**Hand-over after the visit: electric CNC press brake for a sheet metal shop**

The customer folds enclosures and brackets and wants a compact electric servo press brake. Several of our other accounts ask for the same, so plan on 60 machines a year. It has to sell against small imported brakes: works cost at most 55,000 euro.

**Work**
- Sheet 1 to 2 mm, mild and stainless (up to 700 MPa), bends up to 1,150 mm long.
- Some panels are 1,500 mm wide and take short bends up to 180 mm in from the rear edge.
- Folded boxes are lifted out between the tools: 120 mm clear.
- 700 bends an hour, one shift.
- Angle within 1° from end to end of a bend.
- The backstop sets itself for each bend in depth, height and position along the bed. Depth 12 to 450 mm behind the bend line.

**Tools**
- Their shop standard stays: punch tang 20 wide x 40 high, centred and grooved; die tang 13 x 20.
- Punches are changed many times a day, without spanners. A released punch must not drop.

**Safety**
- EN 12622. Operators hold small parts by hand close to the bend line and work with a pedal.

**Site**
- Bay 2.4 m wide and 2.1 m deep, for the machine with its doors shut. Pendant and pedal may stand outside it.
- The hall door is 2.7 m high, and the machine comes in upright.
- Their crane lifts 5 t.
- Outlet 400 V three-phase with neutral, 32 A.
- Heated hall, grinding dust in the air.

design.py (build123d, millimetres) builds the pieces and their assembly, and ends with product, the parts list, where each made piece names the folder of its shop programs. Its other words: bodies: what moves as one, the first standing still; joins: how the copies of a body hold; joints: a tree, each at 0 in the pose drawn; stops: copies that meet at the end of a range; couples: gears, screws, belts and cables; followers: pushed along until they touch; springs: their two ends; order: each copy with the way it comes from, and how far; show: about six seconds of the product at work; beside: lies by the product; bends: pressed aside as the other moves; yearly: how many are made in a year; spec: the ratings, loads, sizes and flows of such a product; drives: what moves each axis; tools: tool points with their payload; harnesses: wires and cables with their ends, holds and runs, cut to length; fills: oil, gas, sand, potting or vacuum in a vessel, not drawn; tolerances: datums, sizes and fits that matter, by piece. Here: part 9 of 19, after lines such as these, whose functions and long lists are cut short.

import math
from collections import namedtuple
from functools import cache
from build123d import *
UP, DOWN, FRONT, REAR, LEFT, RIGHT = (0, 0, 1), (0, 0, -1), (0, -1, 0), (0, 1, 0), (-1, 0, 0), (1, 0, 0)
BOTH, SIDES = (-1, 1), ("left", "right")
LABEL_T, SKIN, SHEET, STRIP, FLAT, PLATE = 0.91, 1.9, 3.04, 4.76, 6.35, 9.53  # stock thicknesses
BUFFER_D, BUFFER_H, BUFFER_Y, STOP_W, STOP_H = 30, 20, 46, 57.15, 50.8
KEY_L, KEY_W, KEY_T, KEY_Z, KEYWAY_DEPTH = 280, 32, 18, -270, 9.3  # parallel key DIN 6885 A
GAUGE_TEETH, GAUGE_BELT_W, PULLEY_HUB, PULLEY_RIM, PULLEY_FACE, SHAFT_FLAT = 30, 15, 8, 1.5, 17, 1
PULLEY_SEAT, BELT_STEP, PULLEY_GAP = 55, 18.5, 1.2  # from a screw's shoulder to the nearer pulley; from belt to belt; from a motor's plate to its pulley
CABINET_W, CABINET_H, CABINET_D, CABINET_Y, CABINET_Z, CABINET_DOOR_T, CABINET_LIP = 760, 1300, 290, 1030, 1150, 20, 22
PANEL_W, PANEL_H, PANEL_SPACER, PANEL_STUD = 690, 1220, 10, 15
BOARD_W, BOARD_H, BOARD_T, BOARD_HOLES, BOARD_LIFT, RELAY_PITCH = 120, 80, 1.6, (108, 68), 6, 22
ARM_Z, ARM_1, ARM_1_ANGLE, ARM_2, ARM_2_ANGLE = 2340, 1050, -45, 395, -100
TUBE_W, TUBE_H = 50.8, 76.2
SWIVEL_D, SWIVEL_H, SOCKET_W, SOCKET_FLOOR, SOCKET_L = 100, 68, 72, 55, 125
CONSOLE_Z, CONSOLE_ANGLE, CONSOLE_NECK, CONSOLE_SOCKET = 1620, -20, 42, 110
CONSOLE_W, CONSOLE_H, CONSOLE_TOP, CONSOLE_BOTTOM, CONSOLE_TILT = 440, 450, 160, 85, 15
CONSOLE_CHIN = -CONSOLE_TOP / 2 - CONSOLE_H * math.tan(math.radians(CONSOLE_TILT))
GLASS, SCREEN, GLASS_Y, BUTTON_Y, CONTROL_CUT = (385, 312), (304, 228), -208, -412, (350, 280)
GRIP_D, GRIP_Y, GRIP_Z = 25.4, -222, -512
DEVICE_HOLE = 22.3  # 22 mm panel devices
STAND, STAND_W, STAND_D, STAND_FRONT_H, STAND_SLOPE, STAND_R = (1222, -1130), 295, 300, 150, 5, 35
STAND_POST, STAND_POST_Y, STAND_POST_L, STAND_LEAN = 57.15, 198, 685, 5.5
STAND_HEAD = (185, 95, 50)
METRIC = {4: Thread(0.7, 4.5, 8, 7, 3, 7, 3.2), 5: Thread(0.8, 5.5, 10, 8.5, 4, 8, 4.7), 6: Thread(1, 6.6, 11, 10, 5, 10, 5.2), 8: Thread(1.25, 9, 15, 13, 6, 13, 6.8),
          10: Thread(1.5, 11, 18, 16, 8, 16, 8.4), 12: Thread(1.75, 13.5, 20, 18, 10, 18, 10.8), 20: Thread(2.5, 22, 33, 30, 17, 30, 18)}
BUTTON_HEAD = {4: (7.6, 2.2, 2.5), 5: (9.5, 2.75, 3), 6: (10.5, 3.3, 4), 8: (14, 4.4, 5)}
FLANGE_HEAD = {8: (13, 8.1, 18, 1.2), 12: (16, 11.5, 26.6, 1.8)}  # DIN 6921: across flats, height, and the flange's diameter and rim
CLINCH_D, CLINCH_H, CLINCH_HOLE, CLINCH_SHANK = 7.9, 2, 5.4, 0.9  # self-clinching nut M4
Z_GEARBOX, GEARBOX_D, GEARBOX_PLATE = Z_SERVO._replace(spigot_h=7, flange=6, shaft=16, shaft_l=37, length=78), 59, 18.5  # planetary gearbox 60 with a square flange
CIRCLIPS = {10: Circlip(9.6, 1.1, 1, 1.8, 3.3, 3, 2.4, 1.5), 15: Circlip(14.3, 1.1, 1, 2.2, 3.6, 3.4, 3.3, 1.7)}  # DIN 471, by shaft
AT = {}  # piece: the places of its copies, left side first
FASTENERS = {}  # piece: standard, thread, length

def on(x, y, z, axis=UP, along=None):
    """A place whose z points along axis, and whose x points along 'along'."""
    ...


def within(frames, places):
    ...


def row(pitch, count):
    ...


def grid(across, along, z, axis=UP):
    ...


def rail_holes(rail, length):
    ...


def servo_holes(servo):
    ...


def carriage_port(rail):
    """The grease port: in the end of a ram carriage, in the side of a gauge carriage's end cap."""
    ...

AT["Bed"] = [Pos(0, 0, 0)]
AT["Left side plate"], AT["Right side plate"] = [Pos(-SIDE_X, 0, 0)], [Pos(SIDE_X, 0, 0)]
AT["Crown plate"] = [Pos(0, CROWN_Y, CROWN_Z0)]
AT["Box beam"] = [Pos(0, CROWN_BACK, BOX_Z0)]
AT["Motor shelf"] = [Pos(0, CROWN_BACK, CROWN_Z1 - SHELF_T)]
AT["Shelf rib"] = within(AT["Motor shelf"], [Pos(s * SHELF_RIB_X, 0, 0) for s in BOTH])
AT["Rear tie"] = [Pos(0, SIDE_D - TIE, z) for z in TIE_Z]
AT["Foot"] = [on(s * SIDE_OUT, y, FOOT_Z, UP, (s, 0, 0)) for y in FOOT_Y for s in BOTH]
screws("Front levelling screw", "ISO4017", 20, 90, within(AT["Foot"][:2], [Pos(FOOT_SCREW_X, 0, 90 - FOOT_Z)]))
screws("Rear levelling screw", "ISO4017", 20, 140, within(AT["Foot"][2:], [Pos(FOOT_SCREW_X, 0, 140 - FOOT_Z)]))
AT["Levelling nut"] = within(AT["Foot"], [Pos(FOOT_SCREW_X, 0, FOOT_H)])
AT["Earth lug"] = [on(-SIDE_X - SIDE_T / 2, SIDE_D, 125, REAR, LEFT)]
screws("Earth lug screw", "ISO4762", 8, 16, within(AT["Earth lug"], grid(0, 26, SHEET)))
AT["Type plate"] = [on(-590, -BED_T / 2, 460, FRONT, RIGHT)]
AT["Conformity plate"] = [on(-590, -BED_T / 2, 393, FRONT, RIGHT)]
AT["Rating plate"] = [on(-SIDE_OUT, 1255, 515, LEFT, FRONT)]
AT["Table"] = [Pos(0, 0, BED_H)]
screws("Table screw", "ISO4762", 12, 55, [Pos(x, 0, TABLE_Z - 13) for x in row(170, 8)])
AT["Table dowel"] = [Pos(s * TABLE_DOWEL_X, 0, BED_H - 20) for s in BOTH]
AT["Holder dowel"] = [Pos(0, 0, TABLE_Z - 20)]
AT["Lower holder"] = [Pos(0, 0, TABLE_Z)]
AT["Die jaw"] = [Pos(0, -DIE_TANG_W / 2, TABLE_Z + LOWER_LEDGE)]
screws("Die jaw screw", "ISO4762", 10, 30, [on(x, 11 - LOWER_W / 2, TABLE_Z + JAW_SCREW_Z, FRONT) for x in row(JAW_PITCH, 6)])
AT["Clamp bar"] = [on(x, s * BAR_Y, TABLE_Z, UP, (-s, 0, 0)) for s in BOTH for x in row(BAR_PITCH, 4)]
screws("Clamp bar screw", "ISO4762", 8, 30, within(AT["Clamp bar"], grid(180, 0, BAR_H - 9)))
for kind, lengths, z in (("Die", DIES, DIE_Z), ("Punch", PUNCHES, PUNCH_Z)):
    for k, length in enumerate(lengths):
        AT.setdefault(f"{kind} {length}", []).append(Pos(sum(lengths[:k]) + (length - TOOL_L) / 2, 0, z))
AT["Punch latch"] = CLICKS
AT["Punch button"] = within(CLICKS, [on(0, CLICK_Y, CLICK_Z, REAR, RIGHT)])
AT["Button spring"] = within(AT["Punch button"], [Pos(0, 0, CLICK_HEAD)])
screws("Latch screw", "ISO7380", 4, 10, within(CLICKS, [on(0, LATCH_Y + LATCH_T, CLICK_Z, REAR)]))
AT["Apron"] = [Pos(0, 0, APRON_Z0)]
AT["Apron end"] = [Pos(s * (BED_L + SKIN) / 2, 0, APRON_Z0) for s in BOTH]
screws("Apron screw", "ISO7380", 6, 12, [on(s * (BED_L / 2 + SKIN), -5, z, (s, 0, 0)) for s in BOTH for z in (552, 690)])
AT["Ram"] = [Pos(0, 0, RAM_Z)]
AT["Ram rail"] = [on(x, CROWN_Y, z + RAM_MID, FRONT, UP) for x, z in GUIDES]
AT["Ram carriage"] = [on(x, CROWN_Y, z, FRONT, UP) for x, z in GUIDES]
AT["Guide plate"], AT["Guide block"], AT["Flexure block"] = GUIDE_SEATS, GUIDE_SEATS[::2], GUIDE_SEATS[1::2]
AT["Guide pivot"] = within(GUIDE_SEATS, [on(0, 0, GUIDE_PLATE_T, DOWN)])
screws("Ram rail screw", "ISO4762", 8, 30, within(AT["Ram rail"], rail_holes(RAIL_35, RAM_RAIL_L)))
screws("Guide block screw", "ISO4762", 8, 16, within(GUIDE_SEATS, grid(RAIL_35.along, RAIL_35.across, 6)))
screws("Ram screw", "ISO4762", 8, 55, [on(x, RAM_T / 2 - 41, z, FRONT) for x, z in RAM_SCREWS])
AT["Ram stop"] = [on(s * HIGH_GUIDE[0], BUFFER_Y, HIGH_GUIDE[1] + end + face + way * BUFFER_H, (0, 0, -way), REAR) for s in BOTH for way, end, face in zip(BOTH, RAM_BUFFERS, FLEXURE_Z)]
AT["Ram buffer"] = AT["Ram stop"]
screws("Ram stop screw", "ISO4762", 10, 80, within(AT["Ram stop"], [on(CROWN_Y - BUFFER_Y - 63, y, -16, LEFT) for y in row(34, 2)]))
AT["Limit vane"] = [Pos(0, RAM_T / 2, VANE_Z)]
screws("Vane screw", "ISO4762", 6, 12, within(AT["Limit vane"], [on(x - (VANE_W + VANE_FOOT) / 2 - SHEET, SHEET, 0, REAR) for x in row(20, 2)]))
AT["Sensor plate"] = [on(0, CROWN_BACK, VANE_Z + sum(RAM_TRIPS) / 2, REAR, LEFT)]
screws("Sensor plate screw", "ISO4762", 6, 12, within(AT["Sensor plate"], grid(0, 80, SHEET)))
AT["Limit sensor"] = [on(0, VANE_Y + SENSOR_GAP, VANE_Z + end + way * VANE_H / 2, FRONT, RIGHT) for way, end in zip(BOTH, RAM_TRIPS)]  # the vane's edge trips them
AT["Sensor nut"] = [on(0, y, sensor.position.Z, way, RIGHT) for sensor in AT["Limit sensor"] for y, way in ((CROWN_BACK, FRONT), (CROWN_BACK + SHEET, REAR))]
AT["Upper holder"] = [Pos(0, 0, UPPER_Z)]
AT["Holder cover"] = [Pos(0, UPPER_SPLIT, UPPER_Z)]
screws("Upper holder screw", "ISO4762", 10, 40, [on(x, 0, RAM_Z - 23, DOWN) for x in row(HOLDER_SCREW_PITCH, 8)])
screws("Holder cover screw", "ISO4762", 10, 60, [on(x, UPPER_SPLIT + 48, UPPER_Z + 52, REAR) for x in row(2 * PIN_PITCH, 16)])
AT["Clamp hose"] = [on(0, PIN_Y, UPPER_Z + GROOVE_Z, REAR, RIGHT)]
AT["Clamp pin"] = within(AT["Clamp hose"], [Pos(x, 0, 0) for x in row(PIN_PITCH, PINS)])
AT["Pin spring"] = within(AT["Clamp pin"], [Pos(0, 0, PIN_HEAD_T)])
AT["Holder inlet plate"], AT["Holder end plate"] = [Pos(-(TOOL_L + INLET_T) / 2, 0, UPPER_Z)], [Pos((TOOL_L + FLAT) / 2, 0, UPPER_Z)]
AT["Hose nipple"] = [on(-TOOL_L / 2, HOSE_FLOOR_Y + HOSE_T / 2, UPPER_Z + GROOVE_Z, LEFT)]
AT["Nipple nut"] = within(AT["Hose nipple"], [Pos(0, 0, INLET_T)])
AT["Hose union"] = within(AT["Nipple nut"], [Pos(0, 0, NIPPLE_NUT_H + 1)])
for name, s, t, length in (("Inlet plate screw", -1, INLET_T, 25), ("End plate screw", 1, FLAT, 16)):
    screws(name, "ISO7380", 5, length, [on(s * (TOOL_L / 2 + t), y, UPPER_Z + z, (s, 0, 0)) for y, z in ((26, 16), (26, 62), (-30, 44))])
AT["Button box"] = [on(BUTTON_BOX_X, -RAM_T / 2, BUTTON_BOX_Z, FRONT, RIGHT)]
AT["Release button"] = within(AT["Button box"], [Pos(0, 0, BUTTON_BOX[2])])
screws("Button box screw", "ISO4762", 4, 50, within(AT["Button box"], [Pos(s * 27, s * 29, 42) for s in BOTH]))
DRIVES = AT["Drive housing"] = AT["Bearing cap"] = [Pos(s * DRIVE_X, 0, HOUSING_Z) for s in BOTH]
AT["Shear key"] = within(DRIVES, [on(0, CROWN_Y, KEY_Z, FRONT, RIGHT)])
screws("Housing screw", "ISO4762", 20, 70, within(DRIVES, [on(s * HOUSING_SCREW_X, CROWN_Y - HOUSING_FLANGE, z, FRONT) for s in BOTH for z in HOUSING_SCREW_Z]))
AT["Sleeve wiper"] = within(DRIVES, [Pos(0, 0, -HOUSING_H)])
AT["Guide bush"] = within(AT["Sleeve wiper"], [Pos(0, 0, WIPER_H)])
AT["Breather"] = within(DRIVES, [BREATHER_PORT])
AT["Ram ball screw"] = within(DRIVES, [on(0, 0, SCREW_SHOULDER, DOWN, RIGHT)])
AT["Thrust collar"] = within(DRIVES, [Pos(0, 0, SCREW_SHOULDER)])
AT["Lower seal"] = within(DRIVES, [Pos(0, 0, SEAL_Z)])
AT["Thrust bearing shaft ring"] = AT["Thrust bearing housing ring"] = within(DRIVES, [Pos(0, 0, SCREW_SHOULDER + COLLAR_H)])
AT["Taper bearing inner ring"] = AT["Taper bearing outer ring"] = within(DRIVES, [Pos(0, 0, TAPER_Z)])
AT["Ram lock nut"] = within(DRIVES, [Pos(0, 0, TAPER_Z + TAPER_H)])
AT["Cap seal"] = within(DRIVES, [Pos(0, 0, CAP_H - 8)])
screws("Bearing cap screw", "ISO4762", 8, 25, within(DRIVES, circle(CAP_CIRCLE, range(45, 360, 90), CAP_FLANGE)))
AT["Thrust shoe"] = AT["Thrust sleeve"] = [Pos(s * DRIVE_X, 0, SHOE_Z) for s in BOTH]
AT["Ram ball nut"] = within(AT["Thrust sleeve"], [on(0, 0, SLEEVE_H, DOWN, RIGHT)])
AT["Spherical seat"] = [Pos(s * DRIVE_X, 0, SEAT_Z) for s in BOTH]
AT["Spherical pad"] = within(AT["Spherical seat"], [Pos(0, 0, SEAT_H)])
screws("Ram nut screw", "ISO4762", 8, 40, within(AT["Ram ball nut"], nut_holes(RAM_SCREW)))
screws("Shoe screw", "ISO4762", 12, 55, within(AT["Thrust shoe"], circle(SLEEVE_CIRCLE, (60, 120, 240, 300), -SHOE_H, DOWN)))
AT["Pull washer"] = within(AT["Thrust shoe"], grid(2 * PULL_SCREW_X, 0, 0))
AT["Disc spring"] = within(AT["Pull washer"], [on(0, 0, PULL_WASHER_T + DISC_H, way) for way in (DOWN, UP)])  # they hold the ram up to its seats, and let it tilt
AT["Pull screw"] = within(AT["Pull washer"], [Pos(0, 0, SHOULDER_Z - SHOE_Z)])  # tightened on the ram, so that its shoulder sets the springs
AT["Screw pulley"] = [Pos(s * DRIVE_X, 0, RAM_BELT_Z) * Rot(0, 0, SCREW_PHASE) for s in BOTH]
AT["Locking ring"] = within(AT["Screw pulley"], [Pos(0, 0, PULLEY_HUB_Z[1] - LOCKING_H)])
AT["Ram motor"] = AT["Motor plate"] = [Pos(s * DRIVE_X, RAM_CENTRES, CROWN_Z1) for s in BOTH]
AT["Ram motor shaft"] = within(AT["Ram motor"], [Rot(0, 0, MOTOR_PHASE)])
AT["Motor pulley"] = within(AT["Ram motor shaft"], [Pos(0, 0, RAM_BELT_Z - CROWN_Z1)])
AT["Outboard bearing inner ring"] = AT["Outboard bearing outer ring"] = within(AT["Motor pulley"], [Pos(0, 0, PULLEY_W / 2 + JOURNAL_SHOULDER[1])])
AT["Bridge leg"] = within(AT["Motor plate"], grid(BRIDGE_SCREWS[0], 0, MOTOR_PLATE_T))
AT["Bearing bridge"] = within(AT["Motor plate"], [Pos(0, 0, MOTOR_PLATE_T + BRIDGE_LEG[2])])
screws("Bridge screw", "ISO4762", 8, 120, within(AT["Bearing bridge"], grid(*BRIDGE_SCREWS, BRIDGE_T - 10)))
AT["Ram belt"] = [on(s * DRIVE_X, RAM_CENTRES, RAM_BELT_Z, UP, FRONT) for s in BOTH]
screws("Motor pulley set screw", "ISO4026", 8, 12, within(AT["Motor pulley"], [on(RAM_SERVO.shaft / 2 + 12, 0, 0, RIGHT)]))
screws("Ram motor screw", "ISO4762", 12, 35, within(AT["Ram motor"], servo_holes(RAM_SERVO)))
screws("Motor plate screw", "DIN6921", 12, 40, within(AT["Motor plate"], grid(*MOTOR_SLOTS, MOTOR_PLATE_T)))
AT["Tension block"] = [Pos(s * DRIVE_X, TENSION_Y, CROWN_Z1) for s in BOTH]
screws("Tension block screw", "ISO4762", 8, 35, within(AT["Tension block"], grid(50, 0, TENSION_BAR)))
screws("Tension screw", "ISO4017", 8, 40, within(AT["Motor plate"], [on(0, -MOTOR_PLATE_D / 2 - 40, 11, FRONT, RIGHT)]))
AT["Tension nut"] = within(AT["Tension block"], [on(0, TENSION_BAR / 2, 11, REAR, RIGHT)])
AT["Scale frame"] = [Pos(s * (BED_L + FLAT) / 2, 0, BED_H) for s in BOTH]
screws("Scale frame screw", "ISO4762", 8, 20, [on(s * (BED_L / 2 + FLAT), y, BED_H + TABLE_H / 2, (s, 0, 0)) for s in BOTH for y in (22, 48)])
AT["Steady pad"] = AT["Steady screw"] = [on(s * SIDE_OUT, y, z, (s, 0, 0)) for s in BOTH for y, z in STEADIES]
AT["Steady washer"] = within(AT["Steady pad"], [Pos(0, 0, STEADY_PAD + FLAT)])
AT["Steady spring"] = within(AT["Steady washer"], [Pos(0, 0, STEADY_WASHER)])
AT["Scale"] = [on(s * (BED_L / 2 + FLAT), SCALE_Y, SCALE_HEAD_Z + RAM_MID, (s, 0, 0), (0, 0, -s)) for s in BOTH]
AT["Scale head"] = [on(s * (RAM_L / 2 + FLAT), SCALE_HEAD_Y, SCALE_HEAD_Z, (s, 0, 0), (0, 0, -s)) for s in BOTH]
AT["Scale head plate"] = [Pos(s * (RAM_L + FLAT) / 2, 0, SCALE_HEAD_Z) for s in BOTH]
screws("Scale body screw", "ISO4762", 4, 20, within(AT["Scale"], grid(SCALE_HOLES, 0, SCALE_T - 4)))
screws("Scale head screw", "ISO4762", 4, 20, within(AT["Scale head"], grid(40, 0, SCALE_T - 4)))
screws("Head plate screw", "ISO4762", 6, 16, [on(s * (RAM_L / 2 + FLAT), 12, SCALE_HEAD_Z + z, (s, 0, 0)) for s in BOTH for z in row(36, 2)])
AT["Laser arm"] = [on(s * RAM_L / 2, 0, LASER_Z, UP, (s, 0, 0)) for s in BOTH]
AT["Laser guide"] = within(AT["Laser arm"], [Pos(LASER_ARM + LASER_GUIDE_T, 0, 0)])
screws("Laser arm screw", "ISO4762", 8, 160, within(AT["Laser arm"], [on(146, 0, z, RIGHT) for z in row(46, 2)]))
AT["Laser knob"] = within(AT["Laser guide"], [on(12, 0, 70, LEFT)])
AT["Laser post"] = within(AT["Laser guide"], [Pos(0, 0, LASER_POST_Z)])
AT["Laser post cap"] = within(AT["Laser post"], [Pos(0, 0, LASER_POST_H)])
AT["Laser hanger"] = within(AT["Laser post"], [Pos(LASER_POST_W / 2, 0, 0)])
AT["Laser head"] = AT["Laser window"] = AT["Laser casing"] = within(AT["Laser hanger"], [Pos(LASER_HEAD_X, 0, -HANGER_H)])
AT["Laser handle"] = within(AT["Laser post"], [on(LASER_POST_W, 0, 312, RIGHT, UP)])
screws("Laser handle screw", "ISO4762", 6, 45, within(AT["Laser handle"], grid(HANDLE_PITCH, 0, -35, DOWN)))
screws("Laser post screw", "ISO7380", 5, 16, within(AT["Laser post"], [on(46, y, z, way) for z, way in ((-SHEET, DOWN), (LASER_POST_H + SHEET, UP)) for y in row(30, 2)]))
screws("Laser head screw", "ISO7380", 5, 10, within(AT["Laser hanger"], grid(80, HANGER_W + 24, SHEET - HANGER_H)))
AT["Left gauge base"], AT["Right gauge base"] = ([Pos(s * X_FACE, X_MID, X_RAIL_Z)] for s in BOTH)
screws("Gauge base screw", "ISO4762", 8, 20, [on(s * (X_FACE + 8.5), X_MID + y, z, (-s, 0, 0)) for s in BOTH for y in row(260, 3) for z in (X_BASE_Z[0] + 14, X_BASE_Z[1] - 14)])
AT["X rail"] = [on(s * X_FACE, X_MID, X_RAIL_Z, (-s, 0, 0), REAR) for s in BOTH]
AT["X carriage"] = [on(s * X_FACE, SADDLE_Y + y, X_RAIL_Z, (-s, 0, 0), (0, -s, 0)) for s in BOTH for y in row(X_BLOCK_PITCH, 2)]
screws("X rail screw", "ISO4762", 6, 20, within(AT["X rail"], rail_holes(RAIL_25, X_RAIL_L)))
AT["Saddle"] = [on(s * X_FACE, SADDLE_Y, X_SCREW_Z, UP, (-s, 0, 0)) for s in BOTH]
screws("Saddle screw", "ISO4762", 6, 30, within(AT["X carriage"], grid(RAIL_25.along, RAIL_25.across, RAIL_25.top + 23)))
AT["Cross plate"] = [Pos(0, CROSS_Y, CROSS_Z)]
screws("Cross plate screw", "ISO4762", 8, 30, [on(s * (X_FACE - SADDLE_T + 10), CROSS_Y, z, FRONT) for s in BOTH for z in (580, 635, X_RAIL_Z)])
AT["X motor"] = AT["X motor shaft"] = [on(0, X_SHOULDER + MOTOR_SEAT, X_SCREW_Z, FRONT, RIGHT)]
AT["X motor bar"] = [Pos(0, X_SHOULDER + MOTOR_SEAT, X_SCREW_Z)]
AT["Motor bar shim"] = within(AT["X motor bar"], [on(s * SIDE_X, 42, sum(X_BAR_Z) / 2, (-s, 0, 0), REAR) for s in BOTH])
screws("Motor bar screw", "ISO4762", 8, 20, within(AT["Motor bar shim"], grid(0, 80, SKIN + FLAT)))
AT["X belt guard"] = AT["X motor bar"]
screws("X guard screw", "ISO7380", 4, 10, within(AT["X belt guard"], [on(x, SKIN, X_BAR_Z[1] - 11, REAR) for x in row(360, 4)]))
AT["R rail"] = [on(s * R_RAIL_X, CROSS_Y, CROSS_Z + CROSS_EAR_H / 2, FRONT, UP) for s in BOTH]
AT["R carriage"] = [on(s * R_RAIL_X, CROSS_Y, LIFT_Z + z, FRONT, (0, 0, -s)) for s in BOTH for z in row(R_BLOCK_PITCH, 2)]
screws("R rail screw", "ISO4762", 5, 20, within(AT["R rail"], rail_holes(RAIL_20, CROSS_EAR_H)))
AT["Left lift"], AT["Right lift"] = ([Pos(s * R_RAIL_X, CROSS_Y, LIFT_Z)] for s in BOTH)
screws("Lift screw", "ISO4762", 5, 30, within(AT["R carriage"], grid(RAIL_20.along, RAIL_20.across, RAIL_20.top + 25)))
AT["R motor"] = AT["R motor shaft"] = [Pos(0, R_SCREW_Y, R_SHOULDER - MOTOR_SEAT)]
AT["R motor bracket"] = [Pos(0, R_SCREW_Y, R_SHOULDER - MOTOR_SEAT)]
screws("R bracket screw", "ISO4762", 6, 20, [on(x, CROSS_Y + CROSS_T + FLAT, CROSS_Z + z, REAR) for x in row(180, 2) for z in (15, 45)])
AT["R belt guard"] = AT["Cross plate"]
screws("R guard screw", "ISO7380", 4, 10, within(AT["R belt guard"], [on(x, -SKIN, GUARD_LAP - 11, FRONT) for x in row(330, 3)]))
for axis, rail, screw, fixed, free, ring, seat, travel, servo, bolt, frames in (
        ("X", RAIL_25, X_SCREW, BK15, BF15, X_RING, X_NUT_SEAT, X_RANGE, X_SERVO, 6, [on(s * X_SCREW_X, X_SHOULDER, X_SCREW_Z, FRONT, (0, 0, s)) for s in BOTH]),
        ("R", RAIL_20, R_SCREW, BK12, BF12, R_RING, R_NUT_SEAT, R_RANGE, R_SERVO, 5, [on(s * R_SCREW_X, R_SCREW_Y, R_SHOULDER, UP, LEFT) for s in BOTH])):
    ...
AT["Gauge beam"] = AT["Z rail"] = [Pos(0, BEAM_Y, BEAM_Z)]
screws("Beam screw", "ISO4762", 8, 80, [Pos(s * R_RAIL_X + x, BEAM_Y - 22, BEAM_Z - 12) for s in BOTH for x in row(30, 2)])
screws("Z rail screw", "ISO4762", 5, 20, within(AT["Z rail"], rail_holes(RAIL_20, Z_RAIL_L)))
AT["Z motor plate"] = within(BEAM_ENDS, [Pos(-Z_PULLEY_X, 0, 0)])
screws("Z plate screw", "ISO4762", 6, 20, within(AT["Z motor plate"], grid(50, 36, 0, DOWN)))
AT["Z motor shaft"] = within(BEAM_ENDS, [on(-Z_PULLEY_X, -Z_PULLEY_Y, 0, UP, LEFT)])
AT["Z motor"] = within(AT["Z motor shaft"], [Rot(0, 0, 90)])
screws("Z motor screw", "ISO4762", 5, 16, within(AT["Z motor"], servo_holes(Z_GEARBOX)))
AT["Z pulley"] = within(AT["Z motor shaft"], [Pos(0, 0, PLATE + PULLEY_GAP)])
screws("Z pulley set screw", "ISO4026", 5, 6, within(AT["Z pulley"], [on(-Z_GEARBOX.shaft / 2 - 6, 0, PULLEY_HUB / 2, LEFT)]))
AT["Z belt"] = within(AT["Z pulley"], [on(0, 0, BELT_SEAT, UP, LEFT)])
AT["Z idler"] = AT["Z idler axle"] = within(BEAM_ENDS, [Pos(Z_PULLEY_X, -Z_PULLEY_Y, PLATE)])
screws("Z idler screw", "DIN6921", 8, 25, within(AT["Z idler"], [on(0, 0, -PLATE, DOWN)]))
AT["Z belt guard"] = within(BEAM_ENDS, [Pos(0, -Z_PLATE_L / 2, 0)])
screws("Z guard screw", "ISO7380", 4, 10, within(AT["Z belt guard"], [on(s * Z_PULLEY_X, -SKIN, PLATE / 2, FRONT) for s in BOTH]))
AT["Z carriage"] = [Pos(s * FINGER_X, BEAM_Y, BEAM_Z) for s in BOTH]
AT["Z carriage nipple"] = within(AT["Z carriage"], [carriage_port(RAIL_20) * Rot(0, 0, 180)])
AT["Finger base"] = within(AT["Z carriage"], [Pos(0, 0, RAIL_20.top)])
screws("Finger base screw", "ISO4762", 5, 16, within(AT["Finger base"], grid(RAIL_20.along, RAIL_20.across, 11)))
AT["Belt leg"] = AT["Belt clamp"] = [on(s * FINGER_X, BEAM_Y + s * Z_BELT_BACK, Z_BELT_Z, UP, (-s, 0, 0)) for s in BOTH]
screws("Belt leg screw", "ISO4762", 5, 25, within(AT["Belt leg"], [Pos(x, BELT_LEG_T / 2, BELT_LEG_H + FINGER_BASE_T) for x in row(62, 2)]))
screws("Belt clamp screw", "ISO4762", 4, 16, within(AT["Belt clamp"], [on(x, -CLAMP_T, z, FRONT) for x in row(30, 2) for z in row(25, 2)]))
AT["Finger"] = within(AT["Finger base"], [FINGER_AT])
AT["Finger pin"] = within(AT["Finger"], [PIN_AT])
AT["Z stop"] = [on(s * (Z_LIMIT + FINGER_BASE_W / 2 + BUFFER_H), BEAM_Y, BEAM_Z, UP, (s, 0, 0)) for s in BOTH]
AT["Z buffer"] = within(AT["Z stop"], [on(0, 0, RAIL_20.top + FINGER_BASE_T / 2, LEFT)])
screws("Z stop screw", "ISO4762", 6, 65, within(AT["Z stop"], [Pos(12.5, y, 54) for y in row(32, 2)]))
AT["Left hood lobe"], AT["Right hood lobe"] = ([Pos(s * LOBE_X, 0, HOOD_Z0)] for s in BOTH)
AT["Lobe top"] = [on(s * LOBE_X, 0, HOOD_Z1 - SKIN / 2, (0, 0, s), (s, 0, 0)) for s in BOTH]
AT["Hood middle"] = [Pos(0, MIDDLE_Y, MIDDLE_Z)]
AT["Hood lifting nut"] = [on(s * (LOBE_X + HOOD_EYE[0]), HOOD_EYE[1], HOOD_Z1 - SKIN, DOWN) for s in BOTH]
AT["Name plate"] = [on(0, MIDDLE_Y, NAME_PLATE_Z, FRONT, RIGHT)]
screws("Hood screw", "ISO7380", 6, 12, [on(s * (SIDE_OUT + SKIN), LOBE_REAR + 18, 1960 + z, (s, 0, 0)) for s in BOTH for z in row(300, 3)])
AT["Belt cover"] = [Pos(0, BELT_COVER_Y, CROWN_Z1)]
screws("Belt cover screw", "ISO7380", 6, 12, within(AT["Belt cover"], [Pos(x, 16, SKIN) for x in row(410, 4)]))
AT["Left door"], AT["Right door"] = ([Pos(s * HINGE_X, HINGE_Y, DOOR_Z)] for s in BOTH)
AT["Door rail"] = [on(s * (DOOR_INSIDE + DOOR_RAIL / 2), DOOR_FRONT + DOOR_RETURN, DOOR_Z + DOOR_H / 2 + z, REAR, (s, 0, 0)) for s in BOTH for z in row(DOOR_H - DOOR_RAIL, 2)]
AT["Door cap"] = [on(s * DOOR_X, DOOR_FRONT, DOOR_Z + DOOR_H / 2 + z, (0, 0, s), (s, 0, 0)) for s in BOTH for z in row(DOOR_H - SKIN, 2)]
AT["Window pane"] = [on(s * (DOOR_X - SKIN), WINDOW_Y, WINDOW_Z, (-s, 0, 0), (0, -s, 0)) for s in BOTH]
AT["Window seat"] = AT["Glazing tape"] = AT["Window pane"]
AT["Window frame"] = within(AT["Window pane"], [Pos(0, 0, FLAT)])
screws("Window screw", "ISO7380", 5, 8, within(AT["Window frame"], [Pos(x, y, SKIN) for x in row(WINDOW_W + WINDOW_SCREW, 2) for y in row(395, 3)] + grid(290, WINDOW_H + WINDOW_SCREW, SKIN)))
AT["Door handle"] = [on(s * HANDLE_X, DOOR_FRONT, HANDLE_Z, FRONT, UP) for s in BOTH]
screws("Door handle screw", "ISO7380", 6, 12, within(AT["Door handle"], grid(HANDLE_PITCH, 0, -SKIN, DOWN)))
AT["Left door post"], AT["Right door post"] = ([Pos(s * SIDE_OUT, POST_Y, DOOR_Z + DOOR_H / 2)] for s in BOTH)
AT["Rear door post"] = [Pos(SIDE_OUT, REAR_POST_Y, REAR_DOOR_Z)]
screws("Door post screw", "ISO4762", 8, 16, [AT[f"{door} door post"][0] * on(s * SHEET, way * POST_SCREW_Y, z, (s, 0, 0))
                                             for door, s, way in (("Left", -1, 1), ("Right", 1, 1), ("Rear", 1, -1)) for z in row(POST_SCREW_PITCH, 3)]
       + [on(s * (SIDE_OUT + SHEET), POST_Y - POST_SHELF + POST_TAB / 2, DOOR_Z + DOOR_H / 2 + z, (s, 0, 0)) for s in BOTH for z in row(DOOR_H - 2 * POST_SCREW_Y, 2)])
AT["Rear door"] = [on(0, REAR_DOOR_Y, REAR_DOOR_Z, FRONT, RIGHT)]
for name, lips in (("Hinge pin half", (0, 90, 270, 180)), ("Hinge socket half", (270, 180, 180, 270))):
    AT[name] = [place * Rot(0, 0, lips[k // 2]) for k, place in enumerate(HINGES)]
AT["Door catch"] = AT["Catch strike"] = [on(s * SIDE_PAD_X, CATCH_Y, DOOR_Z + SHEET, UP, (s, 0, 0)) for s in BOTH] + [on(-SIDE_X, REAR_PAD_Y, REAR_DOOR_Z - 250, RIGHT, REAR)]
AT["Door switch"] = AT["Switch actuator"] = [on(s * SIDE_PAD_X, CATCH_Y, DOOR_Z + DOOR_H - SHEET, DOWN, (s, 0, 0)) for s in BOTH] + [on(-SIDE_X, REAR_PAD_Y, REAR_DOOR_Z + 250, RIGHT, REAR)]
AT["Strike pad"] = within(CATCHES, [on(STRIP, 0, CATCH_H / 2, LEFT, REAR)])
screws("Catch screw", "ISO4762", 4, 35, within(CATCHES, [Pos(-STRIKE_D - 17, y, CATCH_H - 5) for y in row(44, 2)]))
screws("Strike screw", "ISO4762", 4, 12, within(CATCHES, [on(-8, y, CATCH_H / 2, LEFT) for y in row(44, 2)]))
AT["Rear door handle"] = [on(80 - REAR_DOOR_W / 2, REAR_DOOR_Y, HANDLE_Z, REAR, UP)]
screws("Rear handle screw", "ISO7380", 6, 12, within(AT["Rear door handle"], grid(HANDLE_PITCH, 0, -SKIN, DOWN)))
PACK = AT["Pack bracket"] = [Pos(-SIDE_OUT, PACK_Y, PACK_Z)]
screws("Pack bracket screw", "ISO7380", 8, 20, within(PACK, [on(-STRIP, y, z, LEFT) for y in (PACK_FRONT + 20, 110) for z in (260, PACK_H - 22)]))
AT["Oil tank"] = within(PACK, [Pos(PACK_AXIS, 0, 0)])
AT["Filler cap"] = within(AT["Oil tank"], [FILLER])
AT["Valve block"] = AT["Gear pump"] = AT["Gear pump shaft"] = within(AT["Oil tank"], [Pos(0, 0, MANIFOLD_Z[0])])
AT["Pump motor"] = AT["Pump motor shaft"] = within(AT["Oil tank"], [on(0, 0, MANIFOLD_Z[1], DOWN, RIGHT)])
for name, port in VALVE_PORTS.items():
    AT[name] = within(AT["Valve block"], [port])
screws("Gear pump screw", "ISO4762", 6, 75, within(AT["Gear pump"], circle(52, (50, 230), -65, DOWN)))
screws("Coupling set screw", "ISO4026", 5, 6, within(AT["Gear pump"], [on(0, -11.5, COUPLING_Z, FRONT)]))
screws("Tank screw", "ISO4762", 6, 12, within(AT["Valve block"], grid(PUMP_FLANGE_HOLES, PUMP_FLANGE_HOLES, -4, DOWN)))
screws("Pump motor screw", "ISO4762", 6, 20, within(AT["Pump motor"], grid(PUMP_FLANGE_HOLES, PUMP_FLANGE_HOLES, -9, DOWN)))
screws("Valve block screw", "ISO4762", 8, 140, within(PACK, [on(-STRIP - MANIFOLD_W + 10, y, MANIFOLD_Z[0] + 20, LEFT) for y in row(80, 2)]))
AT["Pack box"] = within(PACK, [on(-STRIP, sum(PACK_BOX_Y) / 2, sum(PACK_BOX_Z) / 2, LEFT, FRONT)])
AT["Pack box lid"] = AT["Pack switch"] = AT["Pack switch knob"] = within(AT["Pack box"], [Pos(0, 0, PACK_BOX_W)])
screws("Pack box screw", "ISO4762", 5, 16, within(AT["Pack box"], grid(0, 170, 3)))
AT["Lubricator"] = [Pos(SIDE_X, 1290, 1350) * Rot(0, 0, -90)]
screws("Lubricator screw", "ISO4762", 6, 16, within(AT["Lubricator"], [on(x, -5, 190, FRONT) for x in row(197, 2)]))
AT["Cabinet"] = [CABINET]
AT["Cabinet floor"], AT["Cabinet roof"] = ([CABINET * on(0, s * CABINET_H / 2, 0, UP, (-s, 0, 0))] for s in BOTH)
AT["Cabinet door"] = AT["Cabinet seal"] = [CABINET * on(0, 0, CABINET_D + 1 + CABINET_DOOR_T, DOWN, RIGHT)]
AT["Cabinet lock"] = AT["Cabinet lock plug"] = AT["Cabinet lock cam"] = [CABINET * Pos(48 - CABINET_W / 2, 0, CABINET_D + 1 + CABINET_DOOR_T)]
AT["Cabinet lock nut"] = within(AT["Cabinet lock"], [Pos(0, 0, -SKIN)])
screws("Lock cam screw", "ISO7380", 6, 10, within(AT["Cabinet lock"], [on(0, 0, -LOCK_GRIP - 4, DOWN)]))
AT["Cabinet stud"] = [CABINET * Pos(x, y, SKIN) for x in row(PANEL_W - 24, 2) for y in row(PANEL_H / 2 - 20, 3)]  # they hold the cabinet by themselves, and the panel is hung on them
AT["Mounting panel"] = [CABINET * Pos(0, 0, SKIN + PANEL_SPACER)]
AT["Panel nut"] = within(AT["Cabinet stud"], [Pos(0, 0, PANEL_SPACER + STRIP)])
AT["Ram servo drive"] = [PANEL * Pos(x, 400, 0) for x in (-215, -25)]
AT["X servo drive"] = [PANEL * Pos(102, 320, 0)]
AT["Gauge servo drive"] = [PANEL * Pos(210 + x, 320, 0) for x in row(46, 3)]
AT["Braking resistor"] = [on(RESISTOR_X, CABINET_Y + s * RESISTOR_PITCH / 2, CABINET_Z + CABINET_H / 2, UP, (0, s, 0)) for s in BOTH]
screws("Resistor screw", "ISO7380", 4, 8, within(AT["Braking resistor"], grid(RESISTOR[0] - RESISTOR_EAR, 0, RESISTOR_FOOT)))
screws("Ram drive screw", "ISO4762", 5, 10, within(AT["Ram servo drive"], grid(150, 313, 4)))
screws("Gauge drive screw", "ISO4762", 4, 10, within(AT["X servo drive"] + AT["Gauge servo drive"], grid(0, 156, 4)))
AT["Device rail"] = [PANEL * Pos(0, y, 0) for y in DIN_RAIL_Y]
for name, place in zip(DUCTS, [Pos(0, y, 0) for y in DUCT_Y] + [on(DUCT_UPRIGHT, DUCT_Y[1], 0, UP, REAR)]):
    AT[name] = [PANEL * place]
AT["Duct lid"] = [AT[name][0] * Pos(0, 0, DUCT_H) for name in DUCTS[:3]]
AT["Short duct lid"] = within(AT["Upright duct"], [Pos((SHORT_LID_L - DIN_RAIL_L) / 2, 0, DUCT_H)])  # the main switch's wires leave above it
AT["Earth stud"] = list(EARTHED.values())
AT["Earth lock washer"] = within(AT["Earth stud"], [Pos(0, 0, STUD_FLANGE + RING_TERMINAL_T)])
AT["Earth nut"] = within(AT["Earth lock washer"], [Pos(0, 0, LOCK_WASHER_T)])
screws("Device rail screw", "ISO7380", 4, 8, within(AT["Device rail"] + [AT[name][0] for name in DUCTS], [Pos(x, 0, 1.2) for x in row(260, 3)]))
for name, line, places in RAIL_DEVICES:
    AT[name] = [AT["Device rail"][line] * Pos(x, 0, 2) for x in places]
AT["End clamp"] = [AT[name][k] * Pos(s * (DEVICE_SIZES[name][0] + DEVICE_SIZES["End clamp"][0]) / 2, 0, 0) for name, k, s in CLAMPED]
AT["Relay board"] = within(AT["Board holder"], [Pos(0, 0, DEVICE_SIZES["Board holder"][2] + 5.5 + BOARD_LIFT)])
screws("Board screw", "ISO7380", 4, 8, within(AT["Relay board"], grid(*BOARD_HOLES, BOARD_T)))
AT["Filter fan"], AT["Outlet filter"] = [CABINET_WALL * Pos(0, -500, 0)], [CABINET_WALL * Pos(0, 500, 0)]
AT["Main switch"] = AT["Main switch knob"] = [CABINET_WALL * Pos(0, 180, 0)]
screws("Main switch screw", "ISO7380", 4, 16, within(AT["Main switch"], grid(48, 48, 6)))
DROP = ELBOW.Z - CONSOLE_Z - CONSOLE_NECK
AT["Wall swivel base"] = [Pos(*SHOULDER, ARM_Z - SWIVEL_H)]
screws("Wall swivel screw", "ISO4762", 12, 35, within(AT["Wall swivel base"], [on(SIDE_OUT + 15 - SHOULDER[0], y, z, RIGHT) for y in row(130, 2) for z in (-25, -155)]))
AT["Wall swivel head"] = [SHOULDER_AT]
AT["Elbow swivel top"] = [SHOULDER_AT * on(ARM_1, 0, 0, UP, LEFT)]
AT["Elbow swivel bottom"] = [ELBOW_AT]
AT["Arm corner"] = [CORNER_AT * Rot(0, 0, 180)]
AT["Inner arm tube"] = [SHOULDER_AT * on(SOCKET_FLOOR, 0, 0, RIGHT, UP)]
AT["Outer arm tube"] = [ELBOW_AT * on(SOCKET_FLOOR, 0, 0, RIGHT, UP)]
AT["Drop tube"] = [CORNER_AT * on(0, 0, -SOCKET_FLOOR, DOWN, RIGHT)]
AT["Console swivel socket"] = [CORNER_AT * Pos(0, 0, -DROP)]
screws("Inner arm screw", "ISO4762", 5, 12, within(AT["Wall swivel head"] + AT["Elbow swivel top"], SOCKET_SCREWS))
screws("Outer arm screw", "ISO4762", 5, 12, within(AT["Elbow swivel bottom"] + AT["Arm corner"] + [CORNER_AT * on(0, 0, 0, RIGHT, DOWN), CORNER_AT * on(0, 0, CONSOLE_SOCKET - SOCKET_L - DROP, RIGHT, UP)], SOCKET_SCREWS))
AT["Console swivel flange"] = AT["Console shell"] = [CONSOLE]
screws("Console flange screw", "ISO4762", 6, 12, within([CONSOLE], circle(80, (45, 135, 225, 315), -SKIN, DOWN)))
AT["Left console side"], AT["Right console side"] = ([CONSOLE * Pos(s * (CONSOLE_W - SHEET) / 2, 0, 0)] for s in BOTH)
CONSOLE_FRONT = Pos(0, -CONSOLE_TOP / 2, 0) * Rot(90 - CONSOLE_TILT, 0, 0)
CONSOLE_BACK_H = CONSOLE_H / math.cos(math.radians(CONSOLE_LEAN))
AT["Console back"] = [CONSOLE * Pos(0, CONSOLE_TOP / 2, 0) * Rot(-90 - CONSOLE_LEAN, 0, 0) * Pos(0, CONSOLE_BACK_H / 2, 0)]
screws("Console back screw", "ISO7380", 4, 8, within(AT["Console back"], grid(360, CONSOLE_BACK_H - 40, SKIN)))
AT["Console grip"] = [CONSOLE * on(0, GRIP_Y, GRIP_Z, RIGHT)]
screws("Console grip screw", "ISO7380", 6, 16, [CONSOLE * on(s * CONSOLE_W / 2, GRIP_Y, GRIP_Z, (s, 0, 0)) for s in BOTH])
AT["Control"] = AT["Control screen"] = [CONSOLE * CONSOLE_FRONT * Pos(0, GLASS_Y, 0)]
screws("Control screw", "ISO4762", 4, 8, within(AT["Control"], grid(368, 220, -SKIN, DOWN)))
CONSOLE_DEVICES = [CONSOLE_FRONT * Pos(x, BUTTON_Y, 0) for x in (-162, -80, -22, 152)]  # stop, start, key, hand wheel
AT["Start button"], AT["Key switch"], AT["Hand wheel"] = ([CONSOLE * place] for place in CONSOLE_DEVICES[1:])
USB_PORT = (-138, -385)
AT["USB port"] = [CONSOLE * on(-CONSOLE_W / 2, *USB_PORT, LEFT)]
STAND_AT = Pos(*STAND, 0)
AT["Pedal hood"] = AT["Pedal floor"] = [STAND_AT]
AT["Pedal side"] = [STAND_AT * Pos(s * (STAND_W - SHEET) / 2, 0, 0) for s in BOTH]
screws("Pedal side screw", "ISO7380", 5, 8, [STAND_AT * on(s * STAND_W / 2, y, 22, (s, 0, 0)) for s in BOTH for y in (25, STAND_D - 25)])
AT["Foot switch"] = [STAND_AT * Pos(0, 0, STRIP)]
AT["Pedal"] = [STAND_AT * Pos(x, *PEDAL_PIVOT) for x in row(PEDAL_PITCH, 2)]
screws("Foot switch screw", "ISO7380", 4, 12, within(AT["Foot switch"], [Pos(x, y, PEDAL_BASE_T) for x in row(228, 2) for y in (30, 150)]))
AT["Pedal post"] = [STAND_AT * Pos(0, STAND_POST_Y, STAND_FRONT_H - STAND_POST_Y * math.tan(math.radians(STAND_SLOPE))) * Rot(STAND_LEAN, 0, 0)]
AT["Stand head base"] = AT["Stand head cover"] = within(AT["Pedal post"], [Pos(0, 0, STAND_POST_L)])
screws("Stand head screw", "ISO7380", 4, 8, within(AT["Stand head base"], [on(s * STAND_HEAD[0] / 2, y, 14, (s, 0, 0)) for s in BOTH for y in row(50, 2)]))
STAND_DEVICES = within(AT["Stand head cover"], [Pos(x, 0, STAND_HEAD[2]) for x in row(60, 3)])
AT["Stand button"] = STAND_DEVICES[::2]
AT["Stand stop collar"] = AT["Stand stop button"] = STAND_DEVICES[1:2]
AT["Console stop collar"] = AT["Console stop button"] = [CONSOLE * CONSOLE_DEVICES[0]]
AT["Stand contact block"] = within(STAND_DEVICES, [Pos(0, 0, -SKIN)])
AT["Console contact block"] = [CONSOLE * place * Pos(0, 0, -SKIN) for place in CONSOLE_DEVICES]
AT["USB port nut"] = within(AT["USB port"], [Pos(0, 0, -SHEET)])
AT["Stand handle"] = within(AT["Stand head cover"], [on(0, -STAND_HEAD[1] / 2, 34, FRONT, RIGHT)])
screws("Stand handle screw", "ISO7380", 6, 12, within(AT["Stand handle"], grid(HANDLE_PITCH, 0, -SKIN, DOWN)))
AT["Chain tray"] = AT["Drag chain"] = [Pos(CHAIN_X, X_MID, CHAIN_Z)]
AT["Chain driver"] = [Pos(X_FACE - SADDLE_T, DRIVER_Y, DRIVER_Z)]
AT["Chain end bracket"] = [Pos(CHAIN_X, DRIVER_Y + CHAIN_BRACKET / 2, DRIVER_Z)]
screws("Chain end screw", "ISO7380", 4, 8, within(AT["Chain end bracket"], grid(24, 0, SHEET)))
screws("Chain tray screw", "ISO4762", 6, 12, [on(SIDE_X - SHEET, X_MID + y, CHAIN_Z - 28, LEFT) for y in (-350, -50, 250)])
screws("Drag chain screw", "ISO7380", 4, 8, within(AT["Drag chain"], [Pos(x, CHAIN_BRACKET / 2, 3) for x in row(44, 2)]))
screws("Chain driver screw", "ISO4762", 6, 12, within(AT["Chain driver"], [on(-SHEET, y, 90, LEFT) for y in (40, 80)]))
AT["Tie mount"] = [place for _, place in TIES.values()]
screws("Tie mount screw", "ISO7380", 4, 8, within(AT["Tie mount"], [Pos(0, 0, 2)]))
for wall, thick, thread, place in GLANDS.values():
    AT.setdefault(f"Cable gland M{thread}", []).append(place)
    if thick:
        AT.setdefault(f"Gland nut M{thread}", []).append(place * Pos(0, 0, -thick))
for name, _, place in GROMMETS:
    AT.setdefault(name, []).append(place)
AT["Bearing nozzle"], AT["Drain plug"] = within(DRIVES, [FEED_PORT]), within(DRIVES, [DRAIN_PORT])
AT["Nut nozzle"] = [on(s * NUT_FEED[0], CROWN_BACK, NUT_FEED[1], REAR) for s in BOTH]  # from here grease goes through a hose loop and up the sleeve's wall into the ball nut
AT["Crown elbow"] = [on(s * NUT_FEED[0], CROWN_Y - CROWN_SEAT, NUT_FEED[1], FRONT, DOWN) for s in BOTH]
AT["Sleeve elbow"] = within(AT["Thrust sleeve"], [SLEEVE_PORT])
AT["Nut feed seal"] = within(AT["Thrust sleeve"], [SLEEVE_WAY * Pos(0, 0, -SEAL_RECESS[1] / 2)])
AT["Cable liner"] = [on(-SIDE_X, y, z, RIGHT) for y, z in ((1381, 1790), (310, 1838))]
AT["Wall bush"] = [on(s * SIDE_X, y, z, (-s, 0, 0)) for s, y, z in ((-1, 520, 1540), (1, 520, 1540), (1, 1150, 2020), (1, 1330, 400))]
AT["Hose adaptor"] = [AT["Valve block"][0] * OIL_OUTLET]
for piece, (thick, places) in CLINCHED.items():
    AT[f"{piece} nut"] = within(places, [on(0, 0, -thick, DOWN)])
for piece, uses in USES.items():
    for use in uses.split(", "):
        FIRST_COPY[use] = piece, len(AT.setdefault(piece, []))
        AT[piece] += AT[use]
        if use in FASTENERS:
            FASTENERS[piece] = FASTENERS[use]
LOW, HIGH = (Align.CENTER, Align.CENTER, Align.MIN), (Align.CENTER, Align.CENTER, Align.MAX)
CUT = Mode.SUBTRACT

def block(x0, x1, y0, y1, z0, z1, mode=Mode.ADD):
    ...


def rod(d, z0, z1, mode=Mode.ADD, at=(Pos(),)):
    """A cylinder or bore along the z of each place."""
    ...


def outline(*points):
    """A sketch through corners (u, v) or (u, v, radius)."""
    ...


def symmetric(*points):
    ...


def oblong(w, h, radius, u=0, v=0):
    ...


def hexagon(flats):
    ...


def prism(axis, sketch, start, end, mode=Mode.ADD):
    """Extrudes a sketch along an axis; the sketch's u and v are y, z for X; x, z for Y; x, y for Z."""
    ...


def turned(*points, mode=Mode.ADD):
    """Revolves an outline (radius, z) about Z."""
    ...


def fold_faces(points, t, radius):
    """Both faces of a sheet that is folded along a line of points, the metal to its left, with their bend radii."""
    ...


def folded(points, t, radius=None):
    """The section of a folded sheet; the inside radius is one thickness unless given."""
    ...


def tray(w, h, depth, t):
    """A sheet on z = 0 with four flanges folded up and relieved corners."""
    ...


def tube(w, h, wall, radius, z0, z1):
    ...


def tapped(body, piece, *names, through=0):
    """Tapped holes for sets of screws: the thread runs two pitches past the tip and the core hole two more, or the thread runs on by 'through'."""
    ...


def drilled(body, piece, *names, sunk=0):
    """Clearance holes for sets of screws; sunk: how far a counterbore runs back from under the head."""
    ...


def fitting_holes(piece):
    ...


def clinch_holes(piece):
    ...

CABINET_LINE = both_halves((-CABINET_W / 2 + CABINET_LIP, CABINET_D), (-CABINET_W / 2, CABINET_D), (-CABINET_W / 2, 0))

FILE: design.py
def make_cabinet():
    own = AT["Cabinet"][0].inverse()
    with BuildPart() as cabinet:
        prism("Y", folded(CABINET_LINE, SKIN), -CABINET_H / 2, CABINET_H / 2)
        with Locations(*within([own], AT["Filter fan"] + AT["Outlet filter"])):
            Box(177, 177, 10, mode=CUT)
        rod(12, -5, 5, CUT, within([own], AT["Main switch"]))
        drilled(cabinet, "Cabinet", "Main switch screw")
        fitting_holes("Cabinet")
    return cabinet.part


def make_cabinet_door():
    with BuildPart() as door:
        tray(CABINET_W, CABINET_H, CABINET_DOOR_T, SKIN)
        rod(DEVICE_HOLE, -5, 5, CUT, within([AT["Cabinet door"][0].inverse()], AT["Cabinet lock"]))
    return door.part


def make_relay_board():
    """Switches the brakes of both ram motors and of the R motor, and the valve that releases the punches."""
    with BuildPart() as board:
        prism("Z", oblong(BOARD_W, BOARD_H, 2), 0, BOARD_T)
        rod(4.3, 0, BOARD_T, CUT, grid(*BOARD_HOLES, 0))
    return board.part


def make_mounting_panel():
    with BuildPart() as panel:
        prism("Z", oblong(PANEL_W, PANEL_H, 5), 0, STRIP)
        rod(20, 0, STRIP, CUT, [Pos(x, PANEL_H / 2 - 25, 0) for x in row(500, 2)])  # lifting holes
        fitting_holes("Mounting panel")
        tapped(panel, "Mounting panel", "Ram drive screw", "Gauge drive screw", "Device rail screw", "Tie mount screw", through=1)
    return panel.part


# ================================================================ pendant
def arm_tube(length, name, screw):
    with BuildPart() as arm:
        tube(TUBE_H, TUBE_W, STRIP, 2 * STRIP, 0, length)
        tapped(arm, name, screw, through=1)
    return arm.part


def make_inner_arm_tube():
    return arm_tube(ARM_1 - 2 * SOCKET_FLOOR, "Inner arm tube", "Inner arm screw")


def make_outer_arm_tube():
    return arm_tube(ARM_2 - 2 * SOCKET_FLOOR, "Outer arm tube", "Outer arm screw")


def make_drop_tube():
    return arm_tube(DROP + SOCKET_L - CONSOLE_SOCKET - 2 * SOCKET_FLOOR, "Drop tube", "Outer arm screw")


def console_line():
    top, bottom = Vector(CONSOLE_TOP / 2, 0), Vector(CONSOLE_CHIN + CONSOLE_BOTTOM, -CONSOLE_H)
    lip = (bottom - top).normalized() * 30
    return [(p.X, p.Y) for p in (top + lip, top, Vector(-CONSOLE_TOP / 2, 0), Vector(CONSOLE_CHIN, -CONSOLE_H), bottom, bottom - lip)]


def make_console_shell():
    with BuildPart() as shell:
        prism("X", folded(console_line(), SKIN), SHEET - CONSOLE_W / 2, CONSOLE_W / 2 - SHEET)
        with Locations(CONSOLE_FRONT * Pos(0, GLASS_Y, 0)):
            Box(*CONTROL_CUT, 10, mode=CUT)
        rod(DEVICE_HOLE, -5, 5, CUT, CONSOLE_DEVICES)
        rod(44, -5, 0, CUT)  # way of the cables
        drilled(shell, "Console shell", "Console flange screw", "Control screw")
        clinch_holes("Console shell")
    return shell.part


def console_side(name, port):
    _, rear, front, chin, heel, _ = fold_faces(console_line(), SKIN, SKIN)[0]
    with BuildPart() as side:
        prism("X", outline(rear, front, chin[:2], (GRIP_Y - 22, GRIP_Z - 16, 12), (GRIP_Y + 16, GRIP_Z - 16, 12), (chin[0] + 50, chin[1]), heel), -SHEET / 2, SHEET / 2)
        if port:
            rod(DEVICE_HOLE, -5, 5, CUT, [on(0, *USB_PORT, LEFT)])
        drilled(side, name, "Console grip screw")
    return side.part


def make_left_console_side():
    return console_side("Left console side", True)


def make_right_console_side():
    return console_side("Right console side", False)


def make_console_back():
    with BuildPart() as back:
        prism("Z", oblong(CONSOLE_W - 2, round(CONSOLE_BACK_H) - 16, 4), 0, SKIN)
        drilled(back, "Console back", "Console back screw")
    return back.part


def make_console_grip():
    with BuildPart() as grip:
        Cylinder(GRIP_D / 2, CONSOLE_W - 2 * SHEET)
        tapped(grip, "Console grip", "Console grip screw")
    return grip.part


# ================================================================ pedal stand
STAND_LINE = [(STAND_D, 0), (STAND_D, STAND_FRONT_H - STAND_D * math.tan(math.radians(STAND_SLOPE))), (0, STAND_FRONT_H)]


def make_pedal_hood():
    with BuildPart() as hood:
        prism("X", folded(STAND_LINE, SHEET, STAND_R - SHEET), SHEET - STAND_W / 2, STAND_W / 2 - SHEET)
        rod(30, -10, 10, CUT, [Pos((STAND_AT.inverse() * AT["Pedal post"][0]).position) * Rot(-STAND_SLOPE, 0, 0)])  # wires go up the post
        fitting_holes("Pedal hood")
    return hood.part


def make_pedal_side():
    with BuildPart() as side:
        prism("X", outline((0, 0), *fold_faces(STAND_LINE, SHEET, STAND_R - SHEET)[0]), -SHEET / 2, SHEET / 2)
        drilled(side, "Pedal side", "Pedal side screw")
    return side.part


def make_pedal_floor():
    half = STAND_W / 2 - SHEET
    with BuildPart() as floor:
        prism("Y", folded([(-half, 32), (-half, 0), (half, 0), (half, 32)], STRIP), 0, STAND_D - SHEET - 1)
        tapped(floor, "Pedal floor", "Pedal side screw", "Foot switch screw", through=1)
    return floor.part


def make_pedal_post():
    with BuildPart() as post:
        tube(STAND_POST, STAND_POST, SKIN, 2 * SKIN, -20, STAND_POST_L)
        split(bisect_by=Plane.XY.rotated((-STAND_LEAN - STAND_SLOPE, 0, 0)))  # mitred to the hood's slope
    return post.part


def make_stand_head_base():
    half, depth = STAND_HEAD[0] / 2 - SKIN, STAND_HEAD[1] / 2 - SKIN - 0.5
    with BuildPart() as base:
        prism("Y", folded([(-half, 22), (-half, 0), (half, 0), (half, 22)], SKIN), -depth, depth)
        rod(40, 0, SKIN, CUT)
        clinch_holes("Stand head base")
    return base.part


def make_stand_head_cover():
    with BuildPart() as blank:
        tray(*STAND_HEAD, SKIN)
    with BuildPart() as cover:
        with Locations(on(0, 0, STAND_HEAD[2], DOWN, RIGHT)):
            add(blank.part)
        rod(DEVICE_HOLE, -5, 5, CUT, within([AT["Stand head cover"][0].inverse()], STAND_DEVICES))
        drilled(cover, "Stand head cover", "Stand head screw", "Stand handle screw")
    return cover.part

# ================================================================ bought parts
@cache
def standard_screw(standard, d, length):
    size = METRIC[d]
    with BuildPart() as screw:
        turned((0, -length), (d / 2 - 0.5, -length), (d / 2, 0.5 - length), (d / 2, 0), (0, 0))
        if standard == "ISO4762":
            rod(size.head, 0, d)
            prism("Z", hexagon(size.key), 0.45 * d, d, CUT)
        elif standard == "ISO7380":
            head, h, key = BUTTON_HEAD[d]
            turned((0, 0), (head / 2, 0), (head / 2, 0.3 * h), (0.65 * key, h), (0, h))
            prism("Z", hexagon(key), 0.4 * h, h, CUT)
        elif standard == "ISO4017":
            prism("Z", hexagon(size.nut), 0, {8: 5.3, 20: 12.5}[d])
        elif standard == "DIN6921":
            flats, h, flange, rim = FLANGE_HEAD[d]
            turned((0, 0), (flange / 2, 0), (flange / 2, rim), (0.45 * flats, 2 * rim), (0, 2 * rim))
            prism("Z", hexagon(flats), 0, h)
        else:
            prism("Z", hexagon(d / 2), -0.4 * length, 0, CUT)
    return screw.part


def make_screw(name):
    return standard_screw(*FASTENERS[name])


def make_nut(d, h=None):
    with BuildPart() as nut:
        prism("Z", hexagon(METRIC[d].nut), 0, h or METRIC[d].nut_h)
        Hole(d / 2)
    return nut.part


def make_ring(bore, outside, h, z=0):
    with BuildPart() as ring:
        rod(outside, z, z + h)
        rod(bore, z, z + h, CUT)
    return ring.part


def make_round(*points):
    with BuildPart() as piece:
        turned(*points)
    return piece.part


def make_clinch_nut():
    return make_round((2, -CLINCH_SHANK), (CLINCH_HOLE / 2, -CLINCH_SHANK), (CLINCH_HOLE / 2, 0), (CLINCH_D / 2, 0), (CLINCH_D / 2, CLINCH_H), (2, CLINCH_H))


def make_lock_nut(d, outside, h):
    with BuildPart() as nut:
        add(make_ring(d, outside, h))
        with PolarLocations(outside / 2, 4, 45):
            Box(2 + d / 15, 2 + d / 12, h, align=LOW, mode=CUT)
    return nut.part


def make_dowel(d, length):
    return make_round((0, 0), (d / 2 - 0.6, 0), (d / 2, 2), (d / 2, length - 2), (d / 2 - 0.6, length), (0, length))


def make_shear_key():
    with BuildPart() as key:
        with BuildSketch():
            SlotOverall(KEY_L, KEY_W)
        extrude(amount=KEY_T / 2, both=True)
    return key.part


def make_buffer():
    return make_round((0, -20), (4, -20), (4, 0), (BUFFER_D / 2, 0), (BUFFER_D / 2, BUFFER_H, 2), (0, BUFFER_H))


def rail_section(rail, play=0):
    w, n, h = rail.w / 2 + play, rail.waist / 2 + play, rail.h
    return symmetric((w, -play), (w, 0.45 * h), (n, 0.58 * h), (n, 0.68 * h), (w, 0.8 * h), (w, 0.95 * h + play), (w - 0.05 * h, h + play))


def make_rail(rail, length):
    with BuildPart() as bar:
        prism("X", rail_section(rail), -length / 2, length / 2)
        rod(rail.hole, -rail.h, 0, CUT, rail_holes(rail, length))
        rod(rail.head, 0, rail.sink, CUT, rail_holes(rail, length))
    return bar.part


def make_carriage(rail):
    with BuildPart() as carriage:
        block(-rail.steel_l / 2, rail.steel_l / 2, -rail.block_w / 2, rail.block_w / 2, rail.gap, rail.top)
        block(-rail.block_l / 2, rail.block_l / 2, 0.7 - rail.block_w / 2, rail.block_w / 2 - 0.7, rail.gap, rail.top - 1.5)  # end caps and wipers
        prism("X", rail_section(rail, 0.05), -rail.block_l / 2, rail.block_l / 2, CUT)
        rod(rail.thread, -rail.deep, 0, CUT, grid(rail.along, rail.across, rail.top))
        rod(6, -7, 0, CUT, [carriage_port(rail)])
    return carriage.part


def make_servo(servo):
    half, back = servo.square / 2, 0.3 * servo.encoder - servo.length
    with BuildPart() as case:
        block(-half, half, -half, half, back, 0)
        chamfer(case.edges().filter_by(Axis.Z), 0.06 * servo.square)
        block(-servo.encoder / 2, servo.encoder / 2, -servo.encoder / 2, servo.encoder / 2, -servo.length, back)
        rod(servo.spigot, 0, servo.spigot_h)
        rod(servo.hole, -servo.flange, 0, CUT, servo_holes(servo))
        corner = servo.circle / 2 / math.sqrt(2) - servo.hole
        for x in BOTH:  # room for the screws
            for y in BOTH:
                block(x * corner, x * half, y * corner, y * half, -servo.length, -servo.flange, CUT)
        with Locations((0, half, -0.55 * servo.length), (0, half, back + 0.15 * servo.encoder)):
            Box(0.3 * servo.square, 0.3 * servo.square, 0.2 * servo.encoder)  # plug bases
        rod(servo.shaft + 0.2, -0.8 * servo.length, servo.spigot_h, CUT)
    return case.part


def make_gear_motor(servo, gearbox):
    half = gearbox.square / 2
    with BuildPart() as case:
        for z, t in ((-gearbox.flange, gearbox.flange), (-gearbox.length, GEARBOX_PLATE)):
            block(-half, half, -half, half, z, z + t)
        chamfer(case.edges().filter_by(Axis.Z), 0.04 * gearbox.square)
        rod(GEARBOX_D, -gearbox.length, 0)
        rod(gearbox.spigot, 0, gearbox.spigot_h)
        rod(gearbox.hole, -gearbox.flange, 0, CUT, servo_holes(gearbox))
        rod(gearbox.shaft + 0.2, -0.8 * gearbox.length, gearbox.spigot_h, CUT)
        add(Pos(0, 0, -gearbox.length) * make_servo(servo))
        rod(servo.spigot / 2, -gearbox.length - servo.length, -gearbox.length)  # the rotor
    return case.part


def make_servo_shaft(servo):
    with BuildPart() as shaft:
        rod(servo.shaft, -0.75 * servo.length, servo.shaft_l)
        block(-servo.key / 2, servo.key / 2, 0, servo.shaft / 2 + 1.5 + servo.key / 8, 0.28 * servo.shaft_l, 0.88 * servo.shaft_l)
    return shaft.part


def make_ball_screw(screw, free=None):
    with BuildPart() as spindle:
        rod(screw.d, 0, screw.thread)
        rod(screw.journal, -screw.journal_l, 0)
        rod(screw.end, -screw.journal_l - screw.end_l, -screw.journal_l)
        if free:
            clip, groove = CIRCLIPS[screw.tail], screw.thread + free.ring
            rod(screw.tail, screw.thread, groove)
            rod(clip.groove, groove, groove + clip.slot)
            rod(screw.tail, groove + clip.slot, screw.thread + 12)
            block(screw.end / 2 - SHAFT_FLAT, screw.end, -screw.end, screw.end, -screw.journal_l - screw.end_l, -PULLEY_SEAT, CUT)  # flat for the pulley's set screw
    return spindle.part
